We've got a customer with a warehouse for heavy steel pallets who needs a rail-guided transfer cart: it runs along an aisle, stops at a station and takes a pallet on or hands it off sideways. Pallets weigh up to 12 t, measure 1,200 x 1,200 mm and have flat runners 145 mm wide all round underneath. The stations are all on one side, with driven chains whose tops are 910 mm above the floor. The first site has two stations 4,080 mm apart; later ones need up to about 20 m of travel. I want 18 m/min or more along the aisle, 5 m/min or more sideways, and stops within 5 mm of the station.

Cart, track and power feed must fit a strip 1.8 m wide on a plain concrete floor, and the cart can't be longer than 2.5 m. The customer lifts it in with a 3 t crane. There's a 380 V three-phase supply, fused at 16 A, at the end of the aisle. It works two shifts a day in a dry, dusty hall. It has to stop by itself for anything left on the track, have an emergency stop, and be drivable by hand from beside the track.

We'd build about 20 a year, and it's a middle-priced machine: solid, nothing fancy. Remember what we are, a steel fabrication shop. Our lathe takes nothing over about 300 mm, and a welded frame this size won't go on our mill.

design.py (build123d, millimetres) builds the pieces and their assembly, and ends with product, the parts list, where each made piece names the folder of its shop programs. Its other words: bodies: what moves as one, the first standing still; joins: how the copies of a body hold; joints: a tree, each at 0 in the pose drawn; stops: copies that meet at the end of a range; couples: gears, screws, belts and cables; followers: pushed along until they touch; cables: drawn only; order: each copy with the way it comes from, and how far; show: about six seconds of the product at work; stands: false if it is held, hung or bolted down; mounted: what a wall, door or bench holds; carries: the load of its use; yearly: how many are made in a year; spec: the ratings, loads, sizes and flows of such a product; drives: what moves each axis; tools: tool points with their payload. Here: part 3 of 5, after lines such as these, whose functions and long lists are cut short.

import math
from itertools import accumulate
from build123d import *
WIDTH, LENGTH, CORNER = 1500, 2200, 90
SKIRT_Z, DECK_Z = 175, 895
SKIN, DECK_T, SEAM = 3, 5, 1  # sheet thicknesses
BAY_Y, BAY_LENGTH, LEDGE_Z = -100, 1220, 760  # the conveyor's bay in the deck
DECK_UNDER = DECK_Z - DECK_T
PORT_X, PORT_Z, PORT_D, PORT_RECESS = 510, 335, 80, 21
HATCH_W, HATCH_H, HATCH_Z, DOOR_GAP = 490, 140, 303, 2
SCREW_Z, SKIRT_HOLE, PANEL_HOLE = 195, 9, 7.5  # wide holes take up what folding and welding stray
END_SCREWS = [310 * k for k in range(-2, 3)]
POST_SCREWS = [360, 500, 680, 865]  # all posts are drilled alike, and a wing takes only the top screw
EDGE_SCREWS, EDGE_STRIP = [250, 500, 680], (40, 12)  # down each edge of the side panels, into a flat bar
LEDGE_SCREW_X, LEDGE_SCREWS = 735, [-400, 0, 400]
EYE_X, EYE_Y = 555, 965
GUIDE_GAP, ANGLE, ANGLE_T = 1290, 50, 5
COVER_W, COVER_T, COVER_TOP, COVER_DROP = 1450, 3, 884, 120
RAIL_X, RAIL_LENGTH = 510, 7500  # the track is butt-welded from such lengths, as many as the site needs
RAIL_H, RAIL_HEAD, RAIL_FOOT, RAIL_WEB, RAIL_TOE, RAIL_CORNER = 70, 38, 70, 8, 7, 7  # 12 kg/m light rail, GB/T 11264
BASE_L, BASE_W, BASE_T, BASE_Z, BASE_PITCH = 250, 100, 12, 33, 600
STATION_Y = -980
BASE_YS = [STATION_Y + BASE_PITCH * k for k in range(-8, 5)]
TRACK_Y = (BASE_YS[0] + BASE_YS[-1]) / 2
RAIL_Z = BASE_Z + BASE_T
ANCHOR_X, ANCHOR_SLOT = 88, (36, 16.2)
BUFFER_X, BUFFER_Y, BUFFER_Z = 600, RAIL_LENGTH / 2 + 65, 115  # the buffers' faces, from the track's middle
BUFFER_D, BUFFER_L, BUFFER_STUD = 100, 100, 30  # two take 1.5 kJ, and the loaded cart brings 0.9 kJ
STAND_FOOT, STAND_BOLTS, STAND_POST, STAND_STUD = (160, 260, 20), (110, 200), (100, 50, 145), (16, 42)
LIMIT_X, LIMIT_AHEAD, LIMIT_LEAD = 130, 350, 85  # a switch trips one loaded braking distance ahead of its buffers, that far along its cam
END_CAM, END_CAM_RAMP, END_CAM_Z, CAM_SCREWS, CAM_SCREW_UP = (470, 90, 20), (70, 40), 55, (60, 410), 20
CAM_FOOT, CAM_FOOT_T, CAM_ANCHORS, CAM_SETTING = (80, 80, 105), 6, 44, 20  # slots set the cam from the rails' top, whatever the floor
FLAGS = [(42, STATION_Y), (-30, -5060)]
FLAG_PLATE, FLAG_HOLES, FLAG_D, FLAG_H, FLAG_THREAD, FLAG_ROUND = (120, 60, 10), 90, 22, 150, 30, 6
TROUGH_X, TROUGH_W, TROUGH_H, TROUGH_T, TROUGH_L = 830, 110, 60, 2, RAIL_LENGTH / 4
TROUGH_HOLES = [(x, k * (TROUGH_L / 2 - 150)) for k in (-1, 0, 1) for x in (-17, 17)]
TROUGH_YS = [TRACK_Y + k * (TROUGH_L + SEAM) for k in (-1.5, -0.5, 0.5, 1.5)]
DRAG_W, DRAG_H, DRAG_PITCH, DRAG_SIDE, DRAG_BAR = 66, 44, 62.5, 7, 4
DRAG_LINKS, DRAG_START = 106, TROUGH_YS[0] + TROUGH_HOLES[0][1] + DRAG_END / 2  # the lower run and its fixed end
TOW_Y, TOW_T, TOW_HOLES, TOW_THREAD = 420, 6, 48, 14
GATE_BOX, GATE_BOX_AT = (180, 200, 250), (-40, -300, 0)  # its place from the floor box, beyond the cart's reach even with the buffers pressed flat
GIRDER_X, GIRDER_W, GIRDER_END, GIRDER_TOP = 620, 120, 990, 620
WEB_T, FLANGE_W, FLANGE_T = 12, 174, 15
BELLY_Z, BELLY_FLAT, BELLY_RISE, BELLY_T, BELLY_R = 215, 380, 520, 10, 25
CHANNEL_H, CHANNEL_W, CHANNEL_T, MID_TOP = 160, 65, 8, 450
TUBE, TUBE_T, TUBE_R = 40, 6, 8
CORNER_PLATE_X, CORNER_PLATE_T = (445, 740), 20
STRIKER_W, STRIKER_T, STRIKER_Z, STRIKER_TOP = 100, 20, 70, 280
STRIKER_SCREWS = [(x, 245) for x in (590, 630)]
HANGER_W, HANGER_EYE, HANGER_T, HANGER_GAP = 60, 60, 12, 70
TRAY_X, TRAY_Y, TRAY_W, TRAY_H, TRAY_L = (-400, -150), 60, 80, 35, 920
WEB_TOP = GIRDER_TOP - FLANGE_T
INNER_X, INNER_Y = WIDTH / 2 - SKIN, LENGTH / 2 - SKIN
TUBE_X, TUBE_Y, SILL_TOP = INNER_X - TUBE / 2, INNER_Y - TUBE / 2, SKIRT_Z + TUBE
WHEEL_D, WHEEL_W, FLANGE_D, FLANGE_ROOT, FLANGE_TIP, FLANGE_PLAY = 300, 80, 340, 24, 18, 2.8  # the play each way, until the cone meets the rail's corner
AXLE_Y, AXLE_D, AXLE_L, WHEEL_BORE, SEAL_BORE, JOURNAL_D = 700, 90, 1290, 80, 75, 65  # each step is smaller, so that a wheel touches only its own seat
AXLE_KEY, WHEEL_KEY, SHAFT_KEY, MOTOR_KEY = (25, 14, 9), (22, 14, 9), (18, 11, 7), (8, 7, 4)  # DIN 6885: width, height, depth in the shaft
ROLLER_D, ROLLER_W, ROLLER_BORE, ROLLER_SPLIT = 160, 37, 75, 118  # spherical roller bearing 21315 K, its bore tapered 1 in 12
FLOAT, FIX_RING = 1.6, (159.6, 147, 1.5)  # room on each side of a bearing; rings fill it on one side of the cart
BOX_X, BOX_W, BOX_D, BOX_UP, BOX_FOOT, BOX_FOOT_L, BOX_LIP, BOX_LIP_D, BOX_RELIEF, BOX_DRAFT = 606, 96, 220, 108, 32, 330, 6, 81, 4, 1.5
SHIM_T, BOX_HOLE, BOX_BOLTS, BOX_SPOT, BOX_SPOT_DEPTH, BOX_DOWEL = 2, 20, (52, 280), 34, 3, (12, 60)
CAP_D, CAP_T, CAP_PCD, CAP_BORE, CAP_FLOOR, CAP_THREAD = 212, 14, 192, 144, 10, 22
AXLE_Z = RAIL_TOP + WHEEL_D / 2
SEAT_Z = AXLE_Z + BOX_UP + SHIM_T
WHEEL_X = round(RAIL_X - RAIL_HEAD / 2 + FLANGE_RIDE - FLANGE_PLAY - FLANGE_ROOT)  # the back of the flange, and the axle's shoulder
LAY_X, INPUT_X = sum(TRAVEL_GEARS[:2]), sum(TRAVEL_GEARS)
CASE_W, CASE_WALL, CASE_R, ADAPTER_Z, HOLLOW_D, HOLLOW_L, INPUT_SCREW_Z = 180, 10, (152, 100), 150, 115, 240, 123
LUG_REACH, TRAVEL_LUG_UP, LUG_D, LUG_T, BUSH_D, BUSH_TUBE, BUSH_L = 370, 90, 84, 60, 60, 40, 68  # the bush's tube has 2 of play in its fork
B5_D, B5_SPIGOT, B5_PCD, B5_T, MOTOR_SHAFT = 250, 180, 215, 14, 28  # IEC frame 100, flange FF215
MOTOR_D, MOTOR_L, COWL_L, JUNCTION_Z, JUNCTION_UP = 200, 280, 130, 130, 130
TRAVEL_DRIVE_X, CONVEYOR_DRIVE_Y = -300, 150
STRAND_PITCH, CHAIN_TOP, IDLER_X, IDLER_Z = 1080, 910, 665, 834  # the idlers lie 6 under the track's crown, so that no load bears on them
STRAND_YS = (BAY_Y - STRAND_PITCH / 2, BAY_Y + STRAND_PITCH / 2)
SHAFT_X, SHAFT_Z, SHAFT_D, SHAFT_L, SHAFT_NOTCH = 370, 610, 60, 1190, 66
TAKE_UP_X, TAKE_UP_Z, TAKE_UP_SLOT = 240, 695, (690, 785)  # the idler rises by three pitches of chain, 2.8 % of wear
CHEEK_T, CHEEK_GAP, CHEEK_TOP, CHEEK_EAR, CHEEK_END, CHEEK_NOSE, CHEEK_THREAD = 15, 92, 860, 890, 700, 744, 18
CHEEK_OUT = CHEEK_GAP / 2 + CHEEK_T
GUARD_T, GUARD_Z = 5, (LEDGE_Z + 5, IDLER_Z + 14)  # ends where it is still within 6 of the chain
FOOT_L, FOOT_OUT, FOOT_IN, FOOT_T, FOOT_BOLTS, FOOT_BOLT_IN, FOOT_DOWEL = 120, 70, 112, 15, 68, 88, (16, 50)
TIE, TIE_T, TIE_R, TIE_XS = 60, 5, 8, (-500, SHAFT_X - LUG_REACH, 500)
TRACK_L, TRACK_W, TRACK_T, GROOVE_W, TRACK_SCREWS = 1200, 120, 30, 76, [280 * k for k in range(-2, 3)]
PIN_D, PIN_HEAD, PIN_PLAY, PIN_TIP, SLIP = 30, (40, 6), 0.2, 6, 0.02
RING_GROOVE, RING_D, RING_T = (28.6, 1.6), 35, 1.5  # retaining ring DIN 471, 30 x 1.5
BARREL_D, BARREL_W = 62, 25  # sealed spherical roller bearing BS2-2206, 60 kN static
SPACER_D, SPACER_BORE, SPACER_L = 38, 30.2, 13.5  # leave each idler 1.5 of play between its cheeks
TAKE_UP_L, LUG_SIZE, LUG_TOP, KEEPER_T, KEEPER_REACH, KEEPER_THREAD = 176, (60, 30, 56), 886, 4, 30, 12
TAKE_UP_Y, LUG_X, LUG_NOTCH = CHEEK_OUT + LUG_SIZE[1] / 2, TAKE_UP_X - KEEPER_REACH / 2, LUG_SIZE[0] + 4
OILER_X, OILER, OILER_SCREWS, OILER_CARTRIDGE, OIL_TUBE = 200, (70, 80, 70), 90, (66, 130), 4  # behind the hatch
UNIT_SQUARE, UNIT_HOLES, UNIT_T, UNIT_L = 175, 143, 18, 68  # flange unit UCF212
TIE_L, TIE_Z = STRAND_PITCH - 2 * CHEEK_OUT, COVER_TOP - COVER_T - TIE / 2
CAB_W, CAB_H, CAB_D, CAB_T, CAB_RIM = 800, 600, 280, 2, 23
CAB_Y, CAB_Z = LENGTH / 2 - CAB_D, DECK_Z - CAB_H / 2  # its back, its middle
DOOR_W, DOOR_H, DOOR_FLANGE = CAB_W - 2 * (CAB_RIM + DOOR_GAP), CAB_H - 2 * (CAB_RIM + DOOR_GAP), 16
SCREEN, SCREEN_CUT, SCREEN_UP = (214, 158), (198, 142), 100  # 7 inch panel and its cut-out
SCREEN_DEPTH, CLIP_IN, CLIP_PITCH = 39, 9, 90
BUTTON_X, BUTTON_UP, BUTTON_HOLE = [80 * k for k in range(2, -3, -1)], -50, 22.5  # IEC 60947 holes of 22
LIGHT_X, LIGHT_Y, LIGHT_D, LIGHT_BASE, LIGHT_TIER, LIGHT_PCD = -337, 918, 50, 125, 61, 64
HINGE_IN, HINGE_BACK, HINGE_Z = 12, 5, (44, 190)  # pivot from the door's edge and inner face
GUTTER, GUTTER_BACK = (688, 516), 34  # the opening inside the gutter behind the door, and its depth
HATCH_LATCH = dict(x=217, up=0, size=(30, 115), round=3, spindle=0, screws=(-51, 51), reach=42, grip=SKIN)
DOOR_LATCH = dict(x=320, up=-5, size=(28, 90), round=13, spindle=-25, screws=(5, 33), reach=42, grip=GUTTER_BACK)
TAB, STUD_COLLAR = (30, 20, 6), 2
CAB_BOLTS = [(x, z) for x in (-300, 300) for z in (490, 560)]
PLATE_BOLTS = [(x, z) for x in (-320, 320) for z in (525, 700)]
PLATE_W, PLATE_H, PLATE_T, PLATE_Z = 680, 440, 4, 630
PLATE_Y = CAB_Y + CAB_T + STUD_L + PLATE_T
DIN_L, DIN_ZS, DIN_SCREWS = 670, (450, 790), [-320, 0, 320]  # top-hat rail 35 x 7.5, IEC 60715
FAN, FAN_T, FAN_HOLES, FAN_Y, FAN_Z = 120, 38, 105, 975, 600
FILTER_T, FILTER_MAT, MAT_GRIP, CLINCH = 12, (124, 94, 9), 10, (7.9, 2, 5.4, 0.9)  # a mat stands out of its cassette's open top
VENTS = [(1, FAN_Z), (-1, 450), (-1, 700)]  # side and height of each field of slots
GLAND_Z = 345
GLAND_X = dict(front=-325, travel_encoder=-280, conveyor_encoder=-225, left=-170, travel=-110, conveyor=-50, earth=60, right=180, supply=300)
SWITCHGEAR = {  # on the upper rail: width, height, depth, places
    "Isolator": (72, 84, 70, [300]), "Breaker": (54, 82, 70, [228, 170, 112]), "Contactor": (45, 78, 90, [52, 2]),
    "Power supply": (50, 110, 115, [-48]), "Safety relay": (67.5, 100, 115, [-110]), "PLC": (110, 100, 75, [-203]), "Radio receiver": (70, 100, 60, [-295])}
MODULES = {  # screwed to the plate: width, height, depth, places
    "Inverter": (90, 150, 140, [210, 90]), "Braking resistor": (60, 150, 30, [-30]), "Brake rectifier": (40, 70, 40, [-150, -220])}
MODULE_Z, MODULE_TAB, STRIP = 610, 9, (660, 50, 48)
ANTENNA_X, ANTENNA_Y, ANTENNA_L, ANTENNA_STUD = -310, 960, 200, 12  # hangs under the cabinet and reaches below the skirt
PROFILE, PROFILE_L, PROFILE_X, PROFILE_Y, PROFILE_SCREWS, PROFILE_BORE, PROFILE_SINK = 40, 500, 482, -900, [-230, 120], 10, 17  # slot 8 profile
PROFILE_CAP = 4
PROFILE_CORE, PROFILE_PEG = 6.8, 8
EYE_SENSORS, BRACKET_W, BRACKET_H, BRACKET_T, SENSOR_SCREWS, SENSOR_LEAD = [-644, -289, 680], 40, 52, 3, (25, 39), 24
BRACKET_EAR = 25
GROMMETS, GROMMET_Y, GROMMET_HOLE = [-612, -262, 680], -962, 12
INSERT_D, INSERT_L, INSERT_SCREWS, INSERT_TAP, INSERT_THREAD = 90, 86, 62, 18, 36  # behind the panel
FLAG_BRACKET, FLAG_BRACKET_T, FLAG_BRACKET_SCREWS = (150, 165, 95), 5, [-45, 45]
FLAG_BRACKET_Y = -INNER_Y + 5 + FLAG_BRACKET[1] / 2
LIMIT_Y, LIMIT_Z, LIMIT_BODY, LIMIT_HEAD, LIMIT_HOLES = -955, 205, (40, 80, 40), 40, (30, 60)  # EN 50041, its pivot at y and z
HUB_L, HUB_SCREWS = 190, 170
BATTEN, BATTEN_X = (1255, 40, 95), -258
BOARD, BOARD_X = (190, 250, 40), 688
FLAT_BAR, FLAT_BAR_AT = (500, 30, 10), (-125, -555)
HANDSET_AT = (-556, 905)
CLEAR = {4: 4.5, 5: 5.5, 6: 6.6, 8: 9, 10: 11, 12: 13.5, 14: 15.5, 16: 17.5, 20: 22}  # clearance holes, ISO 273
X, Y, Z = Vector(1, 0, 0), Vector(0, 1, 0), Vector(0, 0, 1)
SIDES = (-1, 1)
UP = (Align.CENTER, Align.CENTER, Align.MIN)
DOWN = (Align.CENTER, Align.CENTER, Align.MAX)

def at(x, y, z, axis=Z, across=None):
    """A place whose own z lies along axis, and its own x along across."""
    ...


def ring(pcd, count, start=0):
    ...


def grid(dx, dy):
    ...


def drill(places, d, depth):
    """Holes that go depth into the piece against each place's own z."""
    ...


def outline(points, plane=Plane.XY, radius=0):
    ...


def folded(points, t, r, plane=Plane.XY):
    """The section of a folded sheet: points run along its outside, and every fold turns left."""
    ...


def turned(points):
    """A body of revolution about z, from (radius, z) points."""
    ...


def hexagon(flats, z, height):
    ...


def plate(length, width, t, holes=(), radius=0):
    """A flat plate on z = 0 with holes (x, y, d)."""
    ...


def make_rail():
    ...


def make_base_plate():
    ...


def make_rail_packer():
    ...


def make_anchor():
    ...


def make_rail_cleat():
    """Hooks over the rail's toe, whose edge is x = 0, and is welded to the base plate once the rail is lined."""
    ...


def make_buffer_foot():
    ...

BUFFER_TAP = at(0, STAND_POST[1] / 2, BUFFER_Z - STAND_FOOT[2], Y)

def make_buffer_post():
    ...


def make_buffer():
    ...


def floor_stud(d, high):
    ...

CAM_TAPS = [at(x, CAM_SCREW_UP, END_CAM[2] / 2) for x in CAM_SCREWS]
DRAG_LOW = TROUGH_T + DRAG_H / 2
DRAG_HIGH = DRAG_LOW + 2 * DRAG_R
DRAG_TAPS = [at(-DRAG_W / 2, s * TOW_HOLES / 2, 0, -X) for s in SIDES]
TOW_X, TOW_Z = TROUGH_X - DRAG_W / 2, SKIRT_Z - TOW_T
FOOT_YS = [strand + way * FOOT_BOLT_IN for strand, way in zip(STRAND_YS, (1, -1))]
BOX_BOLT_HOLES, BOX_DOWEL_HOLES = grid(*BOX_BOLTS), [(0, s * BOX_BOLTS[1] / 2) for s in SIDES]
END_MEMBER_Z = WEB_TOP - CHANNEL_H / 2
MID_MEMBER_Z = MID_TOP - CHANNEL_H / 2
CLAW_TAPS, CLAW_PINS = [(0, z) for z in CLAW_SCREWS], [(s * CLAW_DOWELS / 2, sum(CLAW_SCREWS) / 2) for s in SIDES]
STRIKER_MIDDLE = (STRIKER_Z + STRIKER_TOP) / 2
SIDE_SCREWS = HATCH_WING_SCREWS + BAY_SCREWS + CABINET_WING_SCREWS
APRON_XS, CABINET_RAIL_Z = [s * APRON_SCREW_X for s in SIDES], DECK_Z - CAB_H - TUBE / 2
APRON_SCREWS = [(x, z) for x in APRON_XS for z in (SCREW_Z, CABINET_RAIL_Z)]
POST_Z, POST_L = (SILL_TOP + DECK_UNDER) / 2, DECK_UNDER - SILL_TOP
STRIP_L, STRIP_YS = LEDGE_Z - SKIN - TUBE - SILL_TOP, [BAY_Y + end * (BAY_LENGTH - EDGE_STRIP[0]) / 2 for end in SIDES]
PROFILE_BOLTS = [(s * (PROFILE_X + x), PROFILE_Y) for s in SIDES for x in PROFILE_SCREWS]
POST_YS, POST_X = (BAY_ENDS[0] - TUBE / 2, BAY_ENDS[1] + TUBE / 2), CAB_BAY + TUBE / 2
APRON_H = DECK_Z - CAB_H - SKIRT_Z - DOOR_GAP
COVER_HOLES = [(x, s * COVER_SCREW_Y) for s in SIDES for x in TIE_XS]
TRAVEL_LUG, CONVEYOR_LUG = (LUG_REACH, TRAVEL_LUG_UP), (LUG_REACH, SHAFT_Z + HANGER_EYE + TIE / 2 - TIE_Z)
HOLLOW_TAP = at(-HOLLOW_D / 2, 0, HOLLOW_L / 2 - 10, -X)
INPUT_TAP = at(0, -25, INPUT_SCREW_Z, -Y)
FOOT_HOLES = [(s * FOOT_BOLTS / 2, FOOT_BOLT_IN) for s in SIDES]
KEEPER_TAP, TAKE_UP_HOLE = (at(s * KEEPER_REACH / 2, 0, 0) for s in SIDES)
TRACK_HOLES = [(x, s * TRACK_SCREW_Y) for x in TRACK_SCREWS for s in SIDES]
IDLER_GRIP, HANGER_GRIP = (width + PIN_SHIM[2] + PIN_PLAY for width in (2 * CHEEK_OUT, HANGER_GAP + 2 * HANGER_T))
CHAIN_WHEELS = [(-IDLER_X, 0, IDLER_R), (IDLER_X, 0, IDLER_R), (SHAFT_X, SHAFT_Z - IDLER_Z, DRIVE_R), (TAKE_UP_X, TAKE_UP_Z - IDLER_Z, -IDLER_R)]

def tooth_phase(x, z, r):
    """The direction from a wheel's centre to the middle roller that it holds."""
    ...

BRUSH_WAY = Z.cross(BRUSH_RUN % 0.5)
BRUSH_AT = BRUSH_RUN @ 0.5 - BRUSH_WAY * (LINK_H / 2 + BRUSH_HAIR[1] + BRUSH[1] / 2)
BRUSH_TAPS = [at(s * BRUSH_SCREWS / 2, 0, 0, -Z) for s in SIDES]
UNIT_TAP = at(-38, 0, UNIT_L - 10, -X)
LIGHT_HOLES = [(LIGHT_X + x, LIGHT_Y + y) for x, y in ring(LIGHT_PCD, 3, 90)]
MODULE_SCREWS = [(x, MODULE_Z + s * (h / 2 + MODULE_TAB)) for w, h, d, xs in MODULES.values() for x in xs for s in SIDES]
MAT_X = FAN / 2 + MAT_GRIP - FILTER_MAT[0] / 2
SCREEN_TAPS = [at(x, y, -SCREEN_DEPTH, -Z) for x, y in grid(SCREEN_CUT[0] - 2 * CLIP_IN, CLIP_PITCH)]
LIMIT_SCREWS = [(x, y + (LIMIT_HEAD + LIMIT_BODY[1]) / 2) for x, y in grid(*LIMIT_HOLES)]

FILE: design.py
LIMIT_TAPS = [at(s * FLAG_BRACKET[0] / 2, LIMIT_Y + x - FLAG_BRACKET_Y, LIMIT_Z + y - SILL_TOP, X * s) for s in SIDES for x, y in LIMIT_SCREWS]


def make_flag_bracket():
    """The flag sensors stand in its floor, and a limit switch hangs on each of its sides."""
    (wide, long, high), t = FLAG_BRACKET, FLAG_BRACKET_T
    with BuildPart() as part:
        extrude(folded([(-wide / 2, high), (-wide / 2, 0), (wide / 2, 0), (wide / 2, high)], t, t, Plane.XZ), long / 2, both=True)
        drill([at(x, -TUBE_Y - FLAG_BRACKET_Y, t) for x in FLAG_BRACKET_SCREWS], CLEAR[6], t)
        drill([at(x, STATION_Y - FLAG_BRACKET_Y, t) for x, y in FLAGS], 18.5, t)
        drill(LIMIT_TAPS, 5, t)
    return part.part


HUB_PORTS = [30 * k for k in range(-2, 3)]


def make_sensor_hub():
    with BuildPart() as part:
        Box(HUB_L, 54, 22, align=UP)
        with Locations(*[(x, s * 14, 22) for x in HUB_PORTS for s in SIDES]):
            Cylinder(7, 12, align=UP)
        drill([at(s * HUB_SCREWS / 2, 0, 22) for s in SIDES], CLEAR[5], 22)
    return part.part


def profile_sketch():
    with BuildSketch(mode=Mode.PRIVATE) as sketch:
        Rectangle(PROFILE, PROFILE)
        chamfer(sketch.vertices(), 1.5)
        with PolarLocations(PROFILE / 2, 4):
            Polygon((1, -4), (1, 4), (-4, 4), (-4, 10), (-7, 10), (-12, 5), (-12, -5), (-7, -10), (-4, -10), (-4, -4), align=None, mode=Mode.SUBTRACT)
    return sketch.sketch


PROFILE_ENDS = [at(s * PROFILE_L / 2, 0, 0, X * s) for s in SIDES]


def make_sensor_profile():
    with BuildPart() as part:
        extrude(Plane.YZ * profile_sketch(), PROFILE_L / 2, both=True)
        with Locations(*[(x, 0, PROFILE / 2) for x in PROFILE_SCREWS]):
            CounterBoreHole(CLEAR[5] / 2, PROFILE_BORE / 2, PROFILE_SINK)
        drill(PROFILE_ENDS, PROFILE_CORE, PROFILE_PEG + 2)
    return part.part


def make_profile_cap():
    with BuildPart() as part:
        add(plate(PROFILE, PROFILE, PROFILE_CAP, radius=3))
        chamfer(part.edges().group_by(Axis.Z)[-1], 1)
        Cylinder(PROFILE_CORE / 2 + 0.025, PROFILE_PEG, align=DOWN)
    return part.part


def make_slot_nut():
    with BuildPart() as part:
        extrude(outline([(-7, 0), (-7, -3), (-4, -6), (4, -6), (7, -3), (7, 0)], Plane.YZ), 10, both=True)
        Hole(2.5)
    return part.part


def make_sensor_bracket():
    """On the profile's top, its upright on y = 0."""
    with BuildPart() as part:
        extrude(folded([(0, BRACKET_H), (0, 0), (34, 0)], BRACKET_T, BRACKET_T, Plane.YZ), BRACKET_W / 2, both=True)
        with BuildSketch():  # an ear beside the sensor, where a key reaches the screw that sets it
            with Locations((-BRACKET_EAR / 2, PROFILE / 2)):
                SlotCenterToCenter(BRACKET_EAR, 16)
        extrude(amount=BRACKET_T)
        drill([at(-BRACKET_EAR, PROFILE / 2, BRACKET_T)], CLEAR[5], BRACKET_T)
        drill([at(s * SENSOR_SCREWS[0] / 2, 0, SENSOR_SCREWS[1], -Y) for s in SIDES], CLEAR[4], BRACKET_T)
        drill([at(0, 0, SENSOR_LEAD, -Y)], 10, BRACKET_T)
    return part.part


def make_load_sensor():
    """In the bracket's frame: lens toward +y, lead through the bracket."""
    with BuildPart() as part:
        with Locations((0, BRACKET_T, 11)):
            Box(34, 22, 34, align=(Align.CENTER, Align.MIN, Align.MIN))
        with Locations(at(0, -4, SENSOR_LEAD, Y)):
            Cylinder(4, 8, align=UP)
        with Locations(at(0, BRACKET_T + 22, 32, Y)):
            Cylinder(8, 2, align=UP)
        drill([at(s * SENSOR_SCREWS[0] / 2, BRACKET_T, SENSOR_SCREWS[1], -Y) for s in SIDES], 4, 10)
    return part.part


def grommet(t):
    r = GROMMET_HOLE / 2
    with BuildPart() as part:
        turned([(3, 2), (r + 2, 2), (r + 2, 0), (r, 0), (r, -t), (r + 0.8, -t), (r + 0.3, -t - 2), (3, -t - 2)])
    return part.part


def make_handset():
    with BuildPart() as part:
        with BuildSketch() as side:
            Polygon((-92, -28), (92, -28), (92, 28), (45, 28), (30, 18), (-30, 18), (-45, 28), (-92, 28), align=None)
            fillet(side.vertices(), 9)
        extrude(amount=44)
        chamfer(part.edges().group_by(Axis.Z)[-1], 4)
        with Locations((0, -5, 44)):
            with GridLocations(24, 20, 4, 2):
                Cylinder(6.5, 4)
        with Locations((70, 0, 44)):
            Cylinder(11, 7, align=UP)
    return part.part


def make_handset_knob():
    with BuildPart() as part:
        Cylinder(13, 12, align=UP)
        fillet(part.edges().sort_by(Axis.Z)[-1], 3)
    return part.part


def make_wrist_strap():
    """A loop of webbing that lies on edge, from the handset's end at the origin."""
    with BuildPart() as part:
        with BuildSketch():
            with Locations((42, 0)):
                SlotOverall(60, 20)
            Rectangle(14, 5, align=(Align.MIN, Align.CENTER))
            with Locations((42, 0)):
                SlotOverall(56, 16, mode=Mode.SUBTRACT)
        extrude(amount=14)
    return part.part


def make_batten():
    with BuildPart() as part:
        Box(*BATTEN, align=UP)
    return part.part


def make_board():
    with BuildPart() as part:
        Box(*BOARD, align=(Align.CENTER, Align.MIN, Align.MIN))
    return part.part


# ================================================================ standard parts
CAP_HEAD = {4: 7, 5: 8.5, 6: 10, 8: 13, 10: 16, 16: 24}
HEX = {4: (7, 2.8, 3.2), 6: (10, 4, 5.2), 8: (13, 5.3, 6.8), 10: (16, 6.4, 8.4), 12: (18, 7.5, 10.8), 16: (24, 10, 14.8)}  # flats, head, nut
WASHER = {4: (9, 4.3, 0.8), 10: (20, 10.5, 2), 16: (30, 17, 3)}  # ISO 7089
LOCK_NUT = {4: 5, 6: 7}  # height with the nylon ring
BUTTON_HEAD = {4: (7.6, 2.2, 2.5), 5: (9.5, 2.75, 3), 6: (10.5, 3.3, 4), 8: (14, 4.4, 5)}  # across, high, key


def socket(flats, top, depth):
    with BuildSketch(mode=Mode.PRIVATE) as sketch:
        RegularPolygon(flats / 2, 6, major_radius=False)
    extrude(Plane.XY.offset(top) * sketch.sketch, -depth, mode=Mode.SUBTRACT)


def screw(standard, d, length):
    r = d / 2
    tip = [(0, -length), (r - 0.5, -length), (r, 0.5 - length)]
    with BuildPart() as part:
        if standard == "ISO4762":
            turned([*tip, (r, 0), (CAP_HEAD[d] / 2, 0), (CAP_HEAD[d] / 2, 0.9 * d), (CAP_HEAD[d] / 2 - 0.1 * d, d), (0, d)])
            socket(round(0.8 * d), d, 0.55 * d)
        elif standard == "ISO4017":
            turned([*tip, (r, 0), (0, 0)])
            hexagon(HEX[d][0], 0, HEX[d][1])
        elif standard == "ISO7380":
            across, high, flats = BUTTON_HEAD[d]
            turned([*tip, (r, 0), (across / 2, 0), (across / 2, 0.15 * high), (0.42 * across, 0.6 * high), (0.3 * across, high), (0, high)])
            socket(flats, high, 0.6 * high)
        elif standard == "ISO7380-2":
            across, high, flats = BUTTON_HEAD[d]
            turned([*tip, (r, 0), (1.13 * d, 0), (1.13 * d, 0.2 * d), (across / 2, 0.2 * d), (0.3 * across, high), (0, high)])
            socket(flats, high, 0.6 * high)
        elif standard == "ISO10642":
            turned([*tip, (r, -0.62 * d), (1.12 * d, 0), (0, 0)])
            socket(round(0.6 * d), 0, 0.4 * d)
        else:
            turned([*tip, (r, 0), (0, 0)])
            socket(r, 0, 0.45 * d)
    return part.part


def nut(d, flats=None, height=None):
    with BuildPart() as part:
        hexagon(flats or HEX[d][0], 0, height or HEX[d][2])
        Hole(d / 2)
    return part.part


def lock_nut(d):
    flats, head, height = HEX[d]
    with BuildPart() as part:
        hexagon(flats, 0, height)
        Cylinder(0.47 * flats, LOCK_NUT[d], align=UP)
        Hole(d / 2)
    return part.part


def dowel(d, length):
    with BuildPart() as part:
        Cylinder(d / 2, length, align=UP)
        chamfer(part.edges().filter_by(GeomType.CIRCLE), d / 10)
    return part.part


# ================================================================ where every copy stands
def on_side(x, y, z, side):
    """Its own x along the track, its own -y facing outward."""
    return at(side * x, y, z, Z, Y * side)


def on_end(x, y, z, end):
    """Its own x across the track, its own -y facing outward."""
    return at(x, end * y, z, Z, X * -end)


def shifted(frames, points, z=0):
    return [frame * Pos(x, y, z) for frame in frames for x, y in points]


FLIP = Rot(180, 0, 0)
CORNERS = [(side, end) for end in SIDES for side in SIDES]
BASES = [Pos(s * RAIL_X, y, BASE_Z) for s in SIDES for y in BASE_YS]
STRIKER_Y = GIRDER_END + CORNER_PLATE_T + STRIKER_T  # the face that meets a buffer
STANDS = [at(side * BUFFER_X, TRACK_Y + end * (BUFFER_Y + BUFFER_L + STAND_POST[1] / 2), 0, Z, X * -end) for side, end in CORNERS]
# On site the travel is as long as the aisle; here it is what one rail length leaves between its buffers
TRAVEL = [TRACK_Y + end * (BUFFER_Y - STRIKER_Y) for end in SIDES]
END_CAMS = [at(end * LIMIT_X, LIMIT_Y + limit - end * (LIMIT_AHEAD + LIMIT_LEAD), END_CAM_Z, X * end, Y * end) for end, limit in zip(SIDES, TRAVEL)]
CAM_SLOTS = [cam * tap * Pos(Z=CAM_FOOT_T) for cam in END_CAMS for tap in CAM_TAPS]
LIMITS = [at(end * FLAG_BRACKET[0] / 2, LIMIT_Y, LIMIT_Z, X * end, Y * end) for end in SIDES]
FLOOR_BOX = Vector(TROUGH_X, TRACK_Y - RAIL_LENGTH / 2 - 90)
SUPPLY_Y = 320

BOXES = [at(side * BOX_X, end * AXLE_Y, AXLE_Z, X * side, Y * side) for side, end in CORNERS]
BOX_SPOTS = [box * at(x, BOX_UP - BOX_FOOT + BOX_SPOT_DEPTH, z, -Y) for box in BOXES for z, x in BOX_BOLT_HOLES]
AXLES = [at(0, end * AXLE_Y, AXLE_Z, X, Z) for end in SIDES]
AXLE_ENDS = [axle_place * turn for axle_place in AXLES for turn in (FLIP, Location())]
TRAVEL_CASE = at(TRAVEL_DRIVE_X, -AXLE_Y, AXLE_Z, X, Y)
CONVEYOR_CASE = at(SHAFT_X, CONVEYOR_DRIVE_Y, SHAFT_Z, -Y, -X)
CASES = [TRAVEL_CASE, CONVEYOR_CASE]
MOTORS = [TRAVEL_CASE * Pos(INPUT_X, 0, ADAPTER_Z) * Rot(Z=90), CONVEYOR_CASE * Pos(INPUT_X, 0, ADAPTER_Z)]
TORQUE_EYES = [case * Pos(*lug) for case, lug in zip(CASES, (TRAVEL_LUG, CONVEYOR_LUG))]
HANGER_PINS = [eye * Pos(Z=-HANGER_GAP / 2 - HANGER_T) * FLIP for eye in TORQUE_EYES]
MID_Y = AXLE_Y - LUG_REACH - HANGER_EYE
CLAWS = [at(side * RAIL_X, end * MID_Y, 0, Y * end, X * -end) for side, end in CORNERS]

STRANDS = [at(0, y, IDLER_Z, -Y, X) for y in STRAND_YS]
INWARD = (Y, -Y)
SHAFT = at(SHAFT_X, BAY_Y, SHAFT_Z, Y, tooth_phase(*CHAIN_WHEELS[2]))
IDLERS = [at(x, y, IDLER_Z + z, Y, tooth_phase(x, z, r)) for y in STRAND_YS for x, z, r in (CHAIN_WHEELS[k] for k in (0, 1, 3))]
PINS = [at(s * IDLER_X, y + way.Y * CHEEK_OUT, IDLER_Z, way) for y, way in zip(STRAND_YS, INWARD) for s in SIDES]
GROOVES = [pin * Pos(Z=-grip) for pins, grip in ((PINS, IDLER_GRIP), (HANGER_PINS, HANGER_GRIP)) for pin in pins]
UNITS = [at(SHAFT_X, y + way.Y * CHEEK_OUT, SHAFT_Z, way) for y, way in zip(STRAND_YS, INWARD)]
UNIT_RINGS = [at(*unit.position, way, tooth_phase(*CHAIN_WHEELS[2])) for unit, way in zip(UNITS, INWARD)]
LUGS = [Pos(LUG_X, y + s * TAKE_UP_Y, LUG_TOP) for y in STRAND_YS for s in SIDES]
BRUSHES = [at(BRUSH_AT.X, y + way.Y * CHEEK_GAP / 2, IDLER_Z + BRUSH_AT.Y, -way, way.cross(Vector(BRUSH_WAY.X, 0, BRUSH_WAY.Y))) for y, way in zip(STRAND_YS, INWARD)]
OILER_PLACE = at(OILER_X, -CAB_Y, END_MEMBER_Z, -Y, X)
FEET = [at(s * GIRDER_X, y, GIRDER_TOP + SHIM_T, Z, X * way.Y) for y, way in zip(STRAND_YS, INWARD) for s in SIDES]
OUTER_CHEEKS, INNER_CHEEKS = ([strand * Pos(Z=-s * way.Y * (CHEEK_GAP + CHEEK_T) / 2) for strand, way in zip(STRANDS, INWARD)] for s in SIDES)
TRACKS = [Pos(0, y, CHEEK_TOP) for y in STRAND_YS]
COVER = Pos(0, BAY_Y, COVER_TOP)
FILLERS = [Pos(0, STRAND_YS[0], CHEEK_TOP + TRACK_T + DECK_T) * FLIP, Pos(0, STRAND_YS[1], CHEEK_TOP + TRACK_T)]

HATCH = at(0, -LENGTH / 2, HATCH_Z, -Y, X)
DOOR = at(0, LENGTH / 2, CAB_Z, Y, -X)

HINGES = [*[Pos(HINGE_IN - HATCH_W / 2, HINGE_BACK - INNER_Y, HATCH_Z + s * HINGE_Z[0]) for s in SIDES],
          *[at(DOOR_W / 2 - HINGE_IN, LENGTH / 2 - CAB_T - HINGE_BACK, CAB_Z + s * HINGE_Z[1], Z, -X) for s in SIDES]]
LATCHES = [(HATCH, HATCH_LATCH, SKIN), (DOOR, DOOR_LATCH, CAB_T)]
SPINDLES = [door * Pos(latch["x"], latch["up"] + latch["spindle"]) for door, latch, t in LATCHES]
BUTTONS = [DOOR * Pos(-x, BUTTON_UP) for x in BUTTON_X]
LIGHT = Pos(LIGHT_X, LIGHT_Y, DECK_Z)
FILTERS = [at(side * (CAB_W / 2 - CAB_T), FAN_Y, z, X * -side, Z) for side, z in VENTS]
HANDSET = Pos(*HANDSET_AT, DECK_Z)
DIN_FACE = PLATE_Y + 7.5
WIRE_Y = DIN_FACE + 16
EARTHS = [at(CAB_T - CAB_W / 2, WIRE_Y, 540, X), at(318, LENGTH / 2 - CAB_T, 600, -Y), at(GLAND_X["earth"], CAB_Y - CHANNEL_T, 530, -Y),
          *[Pos(s * (RAIL_X + 100), BASE_YS[0] - 32, RAIL_Z) for s in SIDES]]
PORTS = [at(side * PORT_X, end * (GIRDER_END + CORNER_PLATE_T), PORT_Z, Y * end, X * -end) for side, end in CORNERS]
PROBES = [port * FLIP for port in PORTS]
PROFILES = [at(s * PROFILE_X, PROFILE_Y, DECK_Z + PROFILE / 2, Z, X * s) for s in SIDES]
BRACKETS = [Pos(x, PROFILE_Y - PROFILE / 2, DECK_Z + PROFILE) for x in EYE_SENSORS]
HUB = at(0, -CAB_Y, END_MEMBER_Z, -Y, X)
GUIDE_Y = (BAY_Y - GUIDE_GAP / 2, BAY_Y + GUIDE_GAP / 2)
BOARD_FOOT = Vector(BOARD_X, PROFILE_Y - PROFILE / 2 + BRACKET_T, DECK_Z + PROFILE + BRACKET_H)
BOARD_SLOPE = math.degrees(math.atan2(PROFILE + BRACKET_H - ANGLE, GUIDE_Y[0] - BOARD_FOOT.Y))


def of_drive(k, *names):
    """The pieces of the travel drive (1) or of the conveyor's (2)."""
    return [name if k == 1 else f"Conveyor {name.lower()}" for name in names]


def drive_places(k):
    case, motor = CASES[k - 1], MOTORS[k - 1]
    rear = motor * Pos(Z=MOTOR_L)
    places = {"Reducer case": case, "Reducer layshaft": case * Pos(LAY_X), "Reducer input": motor * Pos(Z=-ADAPTER_Z), "Motor stator": motor, "Motor rotor": motor, "Brake disc": rear,
              "Brake pressure plate": rear * Pos(Z=10.6), "Brake coil": rear, "Motor fan": rear * Pos(Z=85), "Fan cowl": rear, "Encoder": rear * Pos(Z=COWL_L)}
    return {name: [place] for name, place in zip(of_drive(k, *places), places.values())}


PLACES = {
    "Rail": [Pos(s * RAIL_X, TRACK_Y, RAIL_Z) for s in SIDES],
    "Base plate": BASES,
    "Anchor": shifted(BASES, [(s * ANCHOR_X, 0) for s in SIDES], -BASE_Z),
    "Rail packer": [base * Pos(Z=-BASE_Z) for base in BASES],
    "Rail cleat": [base * Rot(Z=turn) * at(RAIL_FOOT / 2, 0, BASE_T, -Y) for base in BASES for turn in (0, 180)],
    "Buffer foot": STANDS,
    "Stand stud": shifted(STANDS, grid(*STAND_BOLTS)),
    "Stand nut": shifted(STANDS, grid(*STAND_BOLTS), STAND_FOOT[2]),
    "Buffer post": [stand * Pos(Z=STAND_FOOT[2]) for stand in STANDS],
    "Buffer": [stand * Pos(Z=STAND_FOOT[2]) * BUFFER_TAP for stand in STANDS],
    "End cam": END_CAMS,
    "Cam foot": [cam * at(x, -END_CAM_Z, END_CAM[2] / 2, Y, -Z) for cam in END_CAMS for x in CAM_SCREWS],
    "End cam washer": CAM_SLOTS,
    "End cam screw": [slot * Pos(Z=WASHER[10][2]) for slot in CAM_SLOTS],
    "Flag plate": [Pos(x, y) for x, y in FLAGS],
    "Flag pin": [Pos(x, y) for x, y in FLAGS],
    "Flag nut": [Pos(x, y, FLAG_PLATE[2]) for x, y in FLAGS],
    "Trough": [Pos(TROUGH_X, y) for y in TROUGH_YS],
    "Drag chain run": [Pos(TROUGH_X, DRAG_START, DRAG_LOW)],
    "Drag chain stud": [Pos(TROUGH_X + x, TROUGH_YS[0] + y) for x, y in TROUGH_HOLES[:2]],
    "Drag chain nut": [Pos(TROUGH_X + x, TROUGH_YS[0] + y, TROUGH_T + DRAG_H) for x, y in TROUGH_HOLES[:2]],
    "Floor box": [Pos(FLOOR_BOX)],
    "Gate box": [Pos(FLOOR_BOX + GATE_BOX_AT)],
    "Drag chain loop": [Pos(TROUGH_X, TOW_Y, DRAG_HIGH)],
    "Tow arm": [Pos(TOW_X, TOW_Y, TOW_Z)],
    "Tow arm screw": [at(TUBE_X, TOW_Y + s * TOW_HOLES / 2, TOW_Z, -Z) for s in SIDES],
    "Drag chain screw": [Pos(TROUGH_X - TOW_T, TOW_Y, DRAG_HIGH) * tap for tap in DRAG_TAPS],

    "Girder web": [at(side * GIRDER_X + x, 0, WEB_TOP, X, Y) for side in SIDES for x in (-GIRDER_W / 2, GIRDER_W / 2 - WEB_T)],
    "Girder flange": [Pos(s * GIRDER_X, 0, WEB_TOP) for s in SIDES],
    "Belly flange": [Pos(s * GIRDER_X, 0, BELLY_Z) for s in SIDES],
    "Box seat": [at(side * GIRDER_X, end * AXLE_Y, SEAT_Z, Z, X * side) for side, end in CORNERS],
    "End member": [on_end(0, CAB_Y, END_MEMBER_Z, end) for end in SIDES],
    "Mid member": [on_end(0, MID_Y, MID_MEMBER_Z, end) for end in SIDES],
    "Corner plate": [at(side * PORT_X, end * (GIRDER_END + CORNER_PLATE_T / 2), PORT_Z, Y * -side, X * side) for side, end in CORNERS],
    "Eye boss": [Pos(side * EYE_X, end * EYE_Y, DECK_UNDER) for side, end in CORNERS],
    "End sill": [on_end(0, TUBE_Y, SKIRT_Z + TUBE / 2, end) for end in SIDES],
    "Side sill": [at(side * TUBE_X, 0, SKIRT_Z + TUBE / 2, Z * side, Y) for side in SIDES],
    "Corner sill": [at(side * (INNER_X - CORNER / 2), end * (INNER_Y - CORNER / 2), SKIRT_Z + TUBE / 2, Z, Vector(-end, side)) * Pos(0, TUBE / 2) for side, end in CORNERS],
    "Post": [*[at(side * TUBE_X, y, POST_Z, X * side, Z) for y in POST_YS for side in SIDES], *[at(side * POST_X, end * TUBE_Y, POST_Z, Y * end, Z) for side, end in CORNERS]],
    "Panel strip": [at(side * (INNER_X - EDGE_STRIP[1] / 2), y, SILL_TOP, X * side, Z) for y in STRIP_YS for side in SIDES],
    "Ledge rail": [on_side(TUBE_X, BAY_Y, LEDGE_Z - SKIN - TUBE / 2, side) for side in SIDES],
    "Deck rail": [Pos(0, y + end * TUBE, DECK_UNDER - TUBE / 2) for y, end in zip(POST_YS, SIDES)],
    "Cabinet rail": [Pos(0, TUBE_Y, CABINET_RAIL_Z)],
    "Hatch deck": [on_end(0, LENGTH / 2, DECK_UNDER, -1)],
    "Cabinet deck": [on_end(0, LENGTH / 2, DECK_UNDER, 1)],
    "Guide": [at(0, y, DECK_Z, Z, X * end) for y, end in zip(GUIDE_Y, SIDES)],
    "Hanger": [TORQUE_EYES[0] * Pos(HANGER_EYE, 0, s * (HANGER_GAP + HANGER_T) / 2) * Rot(Z=90) for s in SIDES],
    "Cable clip": [Pos(GIRDER_X + x, SUPPLY_Y, BELLY_Z - BELLY_T) * FLIP for x in (-55, 5)],
    "Cable tray": [Pos(x, TRAY_Y, MID_TOP) for x in TRAY_X],
    "Rail claw": CLAWS,
    "Claw washer": [claw * at(x, z, -CHANNEL_T, -Z) for claw in CLAWS for x, z in CLAW_TAPS],
    "Claw screw": [claw * at(x, z, -CHANNEL_T - WASHER[16][2], -Z) for claw in CLAWS for x, z in CLAW_TAPS],
    "Claw dowel": shifted(CLAWS, CLAW_PINS, -CHANNEL_T),
    "Buffer striker": [at(side * BUFFER_X, end * (STRIKER_Y - STRIKER_T / 2), STRIKER_MIDDLE, Y * -side, X * side) * Pos(Z=-STRIKER_T / 2) for side, end in CORNERS],
    "Striker screw": [at(side * x, end * STRIKER_Y, z, Y * end) for side, end in CORNERS for x, z in STRIKER_SCREWS],

    "Hatch panel": [Pos(0, -LENGTH / 2, SKIRT_Z)],
    "Right corner panel": [Pos(0, LENGTH / 2, SKIRT_Z)],
    "Left corner panel": [Pos(0, LENGTH / 2, SKIRT_Z)],
    "Apron": [at(0, INNER_Y, SKIRT_Z + APRON_H / 2, Y, -X)],
    "Side panel": [at(side * WIDTH / 2, BAY_Y, SKIRT_Z, Z, X * side) for side in SIDES],
    "Skirt screw": [*[at(x, end * LENGTH / 2, SCREW_Z, Y * end) for end in SIDES for x in END_SCREWS], *[at(side * WIDTH / 2, y, SCREW_Z, X * side) for side in SIDES for y in SIDE_SCREWS]],
    "Panel screw": [*[at(side * WIDTH / 2, y, z, X * side) for side in SIDES for ys, zs in ((POST_YS, POST_SCREWS[-1:]), (STRIP_YS, EDGE_SCREWS)) for y in ys for z in zs],
                    *[at(side * POST_X, LENGTH / 2, z, Y) for side in SIDES for z in POST_SCREWS], *[at(x, LENGTH / 2, z, Y) for x, z in APRON_SCREWS],
                    *[Pos(side * LEDGE_SCREW_X, BAY_Y + y, LEDGE_Z) for side in SIDES for y in LEDGE_SCREWS]],
    "Middle cover": [COVER],
    "Cover screw": shifted([COVER], COVER_HOLES),
    "Deck filler": FILLERS,
    "Hatch": [HATCH * Pos(Z=-SKIN)],
    "Door stop": [HATCH * Pos(HATCH_W / 2 + 4, 48, -SKIN - TAB[2]), DOOR * Pos(DOOR_W / 2 + 4, 120, -CAB_T - TAB[2])],
    "Hinge hook": HINGES,
    "Hinge leaf": HINGES,
    "Hinge pin": HINGES,
    "Hatch latch": [HATCH * Pos(HATCH_LATCH["x"], HATCH_LATCH["up"])],
    "Hatch latch spindle": SPINDLES[:1],
    "Hatch cam": [SPINDLES[0] * Pos(Z=-HATCH_LATCH["grip"] - 0.1)],
    "Door lock": [DOOR * Pos(DOOR_LATCH["x"], DOOR_LATCH["up"])],
    "Door lock spindle": SPINDLES[1:],
    "Door cam": [SPINDLES[1] * Pos(Z=-DOOR_LATCH["grip"] - 0.1)],
    "Cam screw": [spindle * Pos(Z=-latch["grip"] - 3.1) * FLIP for spindle, (door, latch, t) in zip(SPINDLES, LATCHES)],
    **{name: [door * Pos(latch["x"], latch["up"] + y, -t) * FLIP for y in latch["screws"]] for name, (door, latch, t) in zip(("Latch screw", "Lock screw"), LATCHES)},
    "Eye bolt": [Pos(side * EYE_X, end * EYE_Y, DECK_Z) * Rot(Z=0 if end < 0 else 90) for side, end in CORNERS],

    "Drive axle": AXLES[:1],
    "Idle axle": AXLES[1:],
    "Wheel": [end * Pos(Z=WHEEL_X) for end in AXLE_ENDS],
    "Wheel key": [end * at(WHEEL_BORE / 2 - WHEEL_KEY[2], 0, WHEEL_X + WHEEL_W / 2, X, Z) for end in AXLE_ENDS],
    "Axle key": [AXLES[0] * at(AXLE_D / 2 - AXLE_KEY[2], 0, TRAVEL_DRIVE_X, X, Z)],
    "Axle set screw": [AXLES[0] * at(-AXLE_D / 2 - 10, 0, TRAVEL_DRIVE_X + HOLLOW_TAP.position.Z, -X)],
    "Axle box": BOXES,
    "Lip seal": [box * Pos(Z=BOX_LIP - BOX_W / 2) for box in BOXES],
    "Axle bearing outer ring": [box * Pos(Z=-ROLLER_W / 2) for box in BOXES],
    "Axle bearing inner ring": BOXES,
    "Adapter sleeve": BOXES,
    "Sleeve nut": [box * Pos(Z=ROLLER_W / 2) for box in BOXES],
    "Locating ring": [box * Pos(Z=(s * (ROLLER_W + 2 * FLOAT - FIX_RING[2]) - FIX_RING[2]) / 2) for box in BOXES[::2] for s in SIDES],
    "Box cap": [box * Pos(Z=BOX_W / 2) for box in BOXES],
    "Cap screw": shifted(BOXES, ring(CAP_PCD, 4), BOX_W / 2 + CAP_T),
    "Grease nipple": [box * Pos(Z=BOX_W / 2 + CAP_T) for box in BOXES],
    "Box shim": [Pos(side * BOX_X, end * AXLE_Y, SEAT_Z - SHIM_T) for side, end in CORNERS],
    "Box washer": BOX_SPOTS,
    "Box bolt": [spot * Pos(Z=WASHER[16][2]) for spot in BOX_SPOTS],
    "Box dowel": [box * at(x, BOX_UP - BOX_FOOT, z, Y) for box in BOXES for z, x in BOX_DOWEL_HOLES],

    **drive_places(1),
    **drive_places(2),
    "Travel reducer output": [at(*TRAVEL_CASE.position, X, Z)],
    "Conveyor reducer output": [at(*CONVEYOR_CASE.position, -Y, tooth_phase(*CHAIN_WHEELS[2]))],
    "Input set screw": [motor * Pos(Z=-ADAPTER_Z) * INPUT_TAP * Pos(Z=-1) for motor in MOTORS],
    "Torque bush": [eye * Pos(Z=-LUG_T / 2) for eye in TORQUE_EYES],
    "Torque bush tube": [eye * Pos(Z=-BUSH_L / 2) for eye in TORQUE_EYES],
    "Motor bolt": shifted(MOTORS, ring(B5_PCD, 4, 45), B5_T),
    "Hanger pin": HANGER_PINS,
    "Pin shim": [groove * Pos(Z=PIN_PLAY) for groove in GROOVES],
    "Retaining ring": [groove * Pos(Z=-RING_GROOVE[1]) for groove in GROOVES],

    "Conveyor cheek": OUTER_CHEEKS,
    "Stop cheek": INNER_CHEEKS,
    "Nose guard": [at(s * (CHEEK_NOSE - GUARD_T), y, sum(GUARD_Z) / 2, X * s) for y in STRAND_YS for s in SIDES],
    "Cross tie": [at(x, BAY_Y, TIE_Z, Z, Y) for x in TIE_XS],
    "Conveyor hanger": [TORQUE_EYES[1] * Pos(0, -HANGER_EYE, s * (HANGER_GAP + HANGER_T) / 2) for s in SIDES],
    "Conveyor foot": FEET,
    "Foot shim": [foot * Pos(Z=-SHIM_T) for foot in FEET],
    "Foot dowel": [Pos(s * GIRDER_X, FOOT_YS[0], WEB_TOP) for s in SIDES],
    "Foot bolt": shifted(FEET, FOOT_HOLES, FOOT_T),
    "Take-up lug": LUGS,
    "Take-up screw": [lug * TAKE_UP_HOLE for lug in LUGS],
    "Take-up keeper": LUGS,
    "Keeper screw": [lug * KEEPER_TAP * Pos(Z=KEEPER_T) for lug in LUGS],
    "Take-up pin": [at(TAKE_UP_X, y, TAKE_UP_Z, Y, Z) for y in STRAND_YS],
    "Chain track": TRACKS,
    "Track screw": [track * Pos(x, y, TRACK_T + (DECK_T if y * way.Y < 0 else 0)) for track, way in zip(TRACKS, INWARD) for x, y in TRACK_HOLES],
    "Oil brush": BRUSHES,
    "Brush screw": [brush * tap * Pos(Z=CHEEK_T) for brush in BRUSHES for tap in BRUSH_TAPS],
    "Chain oiler": [OILER_PLACE],
    "Oiler screw": [OILER_PLACE * Pos(s * OILER_SCREWS / 2, 0, 5) for s in SIDES],
    "Idler pin": PINS,
    "Idler sprocket": IDLERS,
    "Idler bearing outer ring": [idler * Pos(Z=z) for idler in IDLERS for z in (-SPACER_L / 2 - BARREL_W, SPACER_L / 2)],
    "Idler bearing inner ring": [idler * Pos(Z=z) for idler in IDLERS for z in (-SPACER_L / 2 - BARREL_W, SPACER_L / 2)],
    "Idler spacer": [idler * Pos(Z=k * (SPACER_L + BARREL_W) - SPACER_L / 2) for idler in IDLERS for k in (-1, 0, 1)],
    "Roller chain": STRANDS,
    "Conveyor shaft": [SHAFT],
    "Drive sprocket": [SHAFT * Pos(Z=y - BAY_Y) for y in STRAND_YS],
    "Sprocket key": [SHAFT * at(SHAFT_D / 2 - SHAFT_KEY[2], 0, y - BAY_Y, X, Z) for y in STRAND_YS],
    "Shaft key": [SHAFT * at(SHAFT_D / 2 - SHAFT_KEY[2], 0, CONVEYOR_DRIVE_Y - BAY_Y, X, Z)],
    "Sprocket set screw": [SHAFT * at(SHAFT_D / 2 + SHAFT_KEY[1] - SHAFT_KEY[2] + 12, 0, y - BAY_Y, X) for y in STRAND_YS],
    "Shaft set screw": [*[unit * UNIT_TAP * Pos(Z=2) for unit in UNIT_RINGS], SHAFT * at(-SHAFT_D / 2 - 10, 0, CONVEYOR_DRIVE_Y - BAY_Y - HOLLOW_TAP.position.Z, -X)],
    "Flange unit": UNITS,
    "Flange unit ring": UNIT_RINGS,
    "Flange unit screw": shifted(UNITS, grid(UNIT_HOLES, UNIT_HOLES), UNIT_T),

    "Cabinet shell": [Pos(0, CAB_Y, CAB_Z)],
    "Cabinet roof": [Pos(0, CAB_Y, DECK_Z)],
    "Cabinet floor": [at(0, CAB_Y, DECK_Z - CAB_H, -Z, -X)],
    "Long gutter": [DOOR * Rot(Z=turn) * Pos(0, -GUTTER[1] / 2, -GUTTER_BACK) for turn in (0, 180)],
    "Short gutter": [DOOR * Rot(Z=turn) * Pos(0, -GUTTER[0] / 2, -GUTTER_BACK) for turn in (90, 270)],
    "Cabinet door": [DOOR],
    "Door gasket": [DOOR * Pos(Z=-CAB_T)],
    "Weld boss": [at(x, CAB_Y + CAB_T, z, Y) for x, z in CAB_BOLTS + PLATE_BOLTS],
    "Cabinet bolt": [at(x, CAB_Y - CHANNEL_T, z, -Y) for x, z in CAB_BOLTS],
    "Mounting plate": [at(0, PLATE_Y - PLATE_T, PLATE_Z, Y, -X)],
    "Plate screw": [at(x, PLATE_Y, z, Y) for x, z in PLATE_BOLTS],
    "DIN rail": [at(0, PLATE_Y, z, Y, -X) for z in DIN_ZS],
    "DIN rail screw": [at(x, PLATE_Y + 1, z, Y) for z in DIN_ZS for x in DIN_SCREWS],
    "Terminal strip": [at(0, DIN_FACE, DIN_ZS[0], Y, -X)],
    **{name: [at(x, DIN_FACE, DIN_ZS[1], Y, -X) for x in size[3]] for name, size in SWITCHGEAR.items()},
    **{name: [at(x, PLATE_Y, MODULE_Z, Y, -X) for x in size[3]] for name, size in MODULES.items()},
    "Module screw": [at(x, PLATE_Y + 3, z, Y) for x, z in MODULE_SCREWS],
    "Air filter": FILTERS,
    "Filter mat": [place * Pos(MAT_X) for place in FILTERS],
    "Cabinet fan": [FILTERS[0] * Pos(Z=FILTER_T)],
    "Fan washer": shifted(FILTERS[:1], grid(FAN_HOLES, FAN_HOLES), FILTER_T + FAN_T),
    "Fan screw": shifted(FILTERS[:1], grid(FAN_HOLES, FAN_HOLES), FILTER_T + FAN_T + WASHER[4][2]),
    "Filter screw": shifted(FILTERS[1:], grid(FAN_HOLES, FAN_HOLES), FILTER_T),
    "Filter nut": shifted([place * FLIP for place in FILTERS], grid(FAN_HOLES, FAN_HOLES), CAB_T),
    "Antenna": [at(ANTENNA_X, ANTENNA_Y, DECK_Z - CAB_H, -Z)],
    "Antenna nut": [Pos(ANTENNA_X, ANTENNA_Y, DECK_Z - CAB_H + CAB_T)],
    "Earth stud": EARTHS,
    "Earth lug": [stud * Pos(Z=STUD_COLLAR) for stud in EARTHS],
    "Earth nut": [stud * Pos(Z=STUD_COLLAR + 1) for stud in EARTHS],
    "Roof grommet": [LIGHT],
    "Gland": [at(x, CAB_Y, GLAND_Z, -Y) for x in GLAND_X.values()],
    "Gland nut": [at(x, CAB_Y + CAB_T, GLAND_Z, Y) for x in GLAND_X.values()],
    "Touch panel": [DOOR * Pos(0, SCREEN_UP)],
    "Touch screen": [DOOR * Pos(0, SCREEN_UP + 8, 4.5)],
    "Screen clip": [DOOR * Pos(0, SCREEN_UP + s * CLIP_PITCH / 2, -CAB_T) * Rot(Z=turn) * Pos(SCREEN_CUT[0] / 2) for turn in (0, 180) for s in SIDES],
    "Screen screw": [DOOR * Pos(0, SCREEN_UP, -2) * tap for tap in SCREEN_TAPS],
    "Legend plate": BUTTONS,
    "Key switch": [BUTTONS[0] * Pos(Z=1.5)],
    "Pilot lamp": [BUTTONS[1] * Pos(Z=1.5)],
    "Push button": [button * Pos(Z=1.5) for button in BUTTONS[2:4]],
    "Stop button": [BUTTONS[4] * Pos(Z=1.5)],
    "Contact block": [button * Pos(Z=-CAB_T) for button in BUTTONS],
    "Light base": [LIGHT],
    **{name: [LIGHT * Pos(Z=LIGHT_BASE + k * LIGHT_TIER)] for k, name in enumerate(("Green light", "Amber light", "Red light", "Light cap"))},
    "Light ring": [LIGHT * Pos(Z=LIGHT_BASE + k * LIGHT_TIER) for k in range(3)],
    "Light screw": [Pos(x, y, DECK_Z + 4) for x, y in LIGHT_HOLES],
    "Light nut": [at(x, y, DECK_Z - CAB_T, -Z) for x, y in LIGHT_HOLES],

    "Port insert": PORTS,
    "Insert screw": [probe * Pos(0, s * INSERT_SCREWS / 2, CORNER_PLATE_T) for probe in PROBES for s in SIDES],
    "Obstacle sensor": PROBES,
    "Flag bracket": [Pos(0, FLAG_BRACKET_Y, SILL_TOP)],
    "Flag bracket screw": [Pos(x, -TUBE_Y, SILL_TOP + FLAG_BRACKET_T) for x in FLAG_BRACKET_SCREWS],
    "Flag sensor": [Pos(x, STATION_Y, SILL_TOP + FLAG_BRACKET_T) for x, y in FLAGS],
    "Limit switch": LIMITS,
    "Limit lever": LIMITS,
    "Limit screw": shifted(LIMITS, LIMIT_SCREWS, LIMIT_BODY[2]),
    "Sensor nut": [at(x, STATION_Y, SILL_TOP, -Z) for x, y in FLAGS],
    "Sensor hub": [HUB],
    "Hub screw": [HUB * Pos(s * HUB_SCREWS / 2, 0, 22) for s in SIDES],
    "Sensor profile": PROFILES,
    "Profile cap": [profile * end for profile in PROFILES for end in PROFILE_ENDS],
    "Profile screw": [Pos(x, y, DECK_Z + PROFILE - PROFILE_SINK) for x, y in PROFILE_BOLTS],
    "Slot nut": [bracket * Pos(-BRACKET_EAR, PROFILE / 2, -4) for bracket in BRACKETS],
    "Sensor bracket": BRACKETS,
    "Bracket screw": [bracket * Pos(-BRACKET_EAR, PROFILE / 2, BRACKET_T) for bracket in BRACKETS],
    "Load sensor": BRACKETS,
    "Sensor screw": [bracket * at(s * SENSOR_SCREWS[0] / 2, 0, SENSOR_SCREWS[1], -Y) for bracket in BRACKETS for s in SIDES],
    "Grommet": [Pos(x, GROMMET_Y, DECK_Z) for x in GROMMETS],
    "Handset": [HANDSET],
    "Handset knob": [HANDSET * at(92, 0, 22, X)],
    "Wrist strap": [HANDSET * Rot(Z=180) * Pos(92, 0)],
    "Flat bar": [Pos(*FLAT_BAR_AT, COVER_TOP)],
    "Batten": [Pos(BATTEN_X, GUIDE_Y[0] - ANGLE_T - BATTEN[1] / 2 - 1, DECK_Z + ANGLE_T)],

    "Board": [Pos(BOARD_FOOT) * Rot(-BOARD_SLOPE, 0, 0) * Pos(0, -15)],
}

SCREWS = {  # steel of class 8.8 or better; those in tapped metal go in with thread locker
    "Tow arm screw": ("ISO4762", 6, 16), "Drag chain screw": ("ISO4762", 6, 16), "Claw screw": ("ISO4762", 16, 30), "Striker screw": ("ISO4762", 16, 40), "End cam screw": ("ISO4017", 10, 25),
    "Skirt screw": ("ISO7380-2", 6, 10), "Panel screw": ("ISO7380", 6, 10), "Cover screw": ("ISO10642", 4, 10), "Cam screw": ("ISO7380", 5, 6), "Latch screw": ("ISO7380", 4, 8), "Lock screw": ("ISO7380", 4, 6),
    "Cap screw": ("ISO4762", 10, 30), "Box bolt": ("ISO4762", 16, 60), "Motor bolt": ("ISO4017", 12, 30),
    "Foot bolt": ("ISO4762", 16, 35), "Take-up screw": ("ISO4017", 12, 200), "Keeper screw": ("ISO7380", 6, 12), "Track screw": ("ISO7380", 6, 45), "Brush screw": ("ISO4762", 6, 30), "Oiler screw": ("ISO4762", 5, 12),
    "Axle set screw": ("ISO4026", 8, 10), "Input set screw": ("ISO4026", 6, 10), "Sprocket set screw": ("ISO4026", 8, 12), "Shaft set screw": ("ISO4026", 8, 10), "Flange unit screw": ("ISO4017", 16, 35),
    "Cabinet bolt": ("ISO4762", 8, 25), "Plate screw": ("ISO4762", 8, 16), "DIN rail screw": ("ISO7380", 4, 6), "Module screw": ("ISO4762", 4, 8), "Light screw": ("ISO4762", 4, 12),
    "Insert screw": ("ISO4762", 6, 35), "Flag bracket screw": ("ISO4762", 6, 12), "Limit screw": ("ISO4762", 5, 45), "Hub screw": ("ISO4762", 5, 30), "Profile screw": ("ISO4762", 5, 30),
    "Bracket screw": ("ISO7380", 5, 12), "Sensor screw": ("ISO7380", 4, 12), "Screen screw": ("ISO7380", 4, 10), "Fan screw": ("ISO4762", 4, 55), "Filter screw": ("ISO7380", 4, 16),
}
NUTS = {"Earth nut": ("ISO10511", 6), "Light nut": ("ISO10511", 4), "Drag chain nut": ("ISO10511", 6),
        "Stand nut": ("ISO4032", 16), "Flag nut": ("ISO4032", 16), "Antenna nut": ("ISO4032", 10)}


def placed(name, piece=None):
    if name in SCREWS:
        piece = screw(*SCREWS[name])
    elif name in NUTS:
        standard, d = NUTS[name]
        piece = lock_nut(d) if standard == "ISO10511" else nut(d)
    return [place * piece for place in PLACES[name]]


if __name__ == "__main__":
    assembly = Compound(children=[
        *placed("Rail", make_rail()),  # Rail
        *placed("Base plate", make_base_plate()),  # Base plate
        *placed("Anchor", make_anchor()),  # Anchor
        *placed("Rail packer", make_rail_packer()),  # Rail packer
        *placed("Rail cleat", make_rail_cleat()),  # Rail cleat
        *placed("Buffer foot", make_buffer_foot()),  # Buffer foot
        *placed("Stand stud", floor_stud(*STAND_STUD)),  # Stand stud
        *placed("Stand nut"),  # Stand nut
        *placed("Buffer post", make_buffer_post()),  # Buffer post
        *placed("Buffer", make_buffer()),  # Buffer
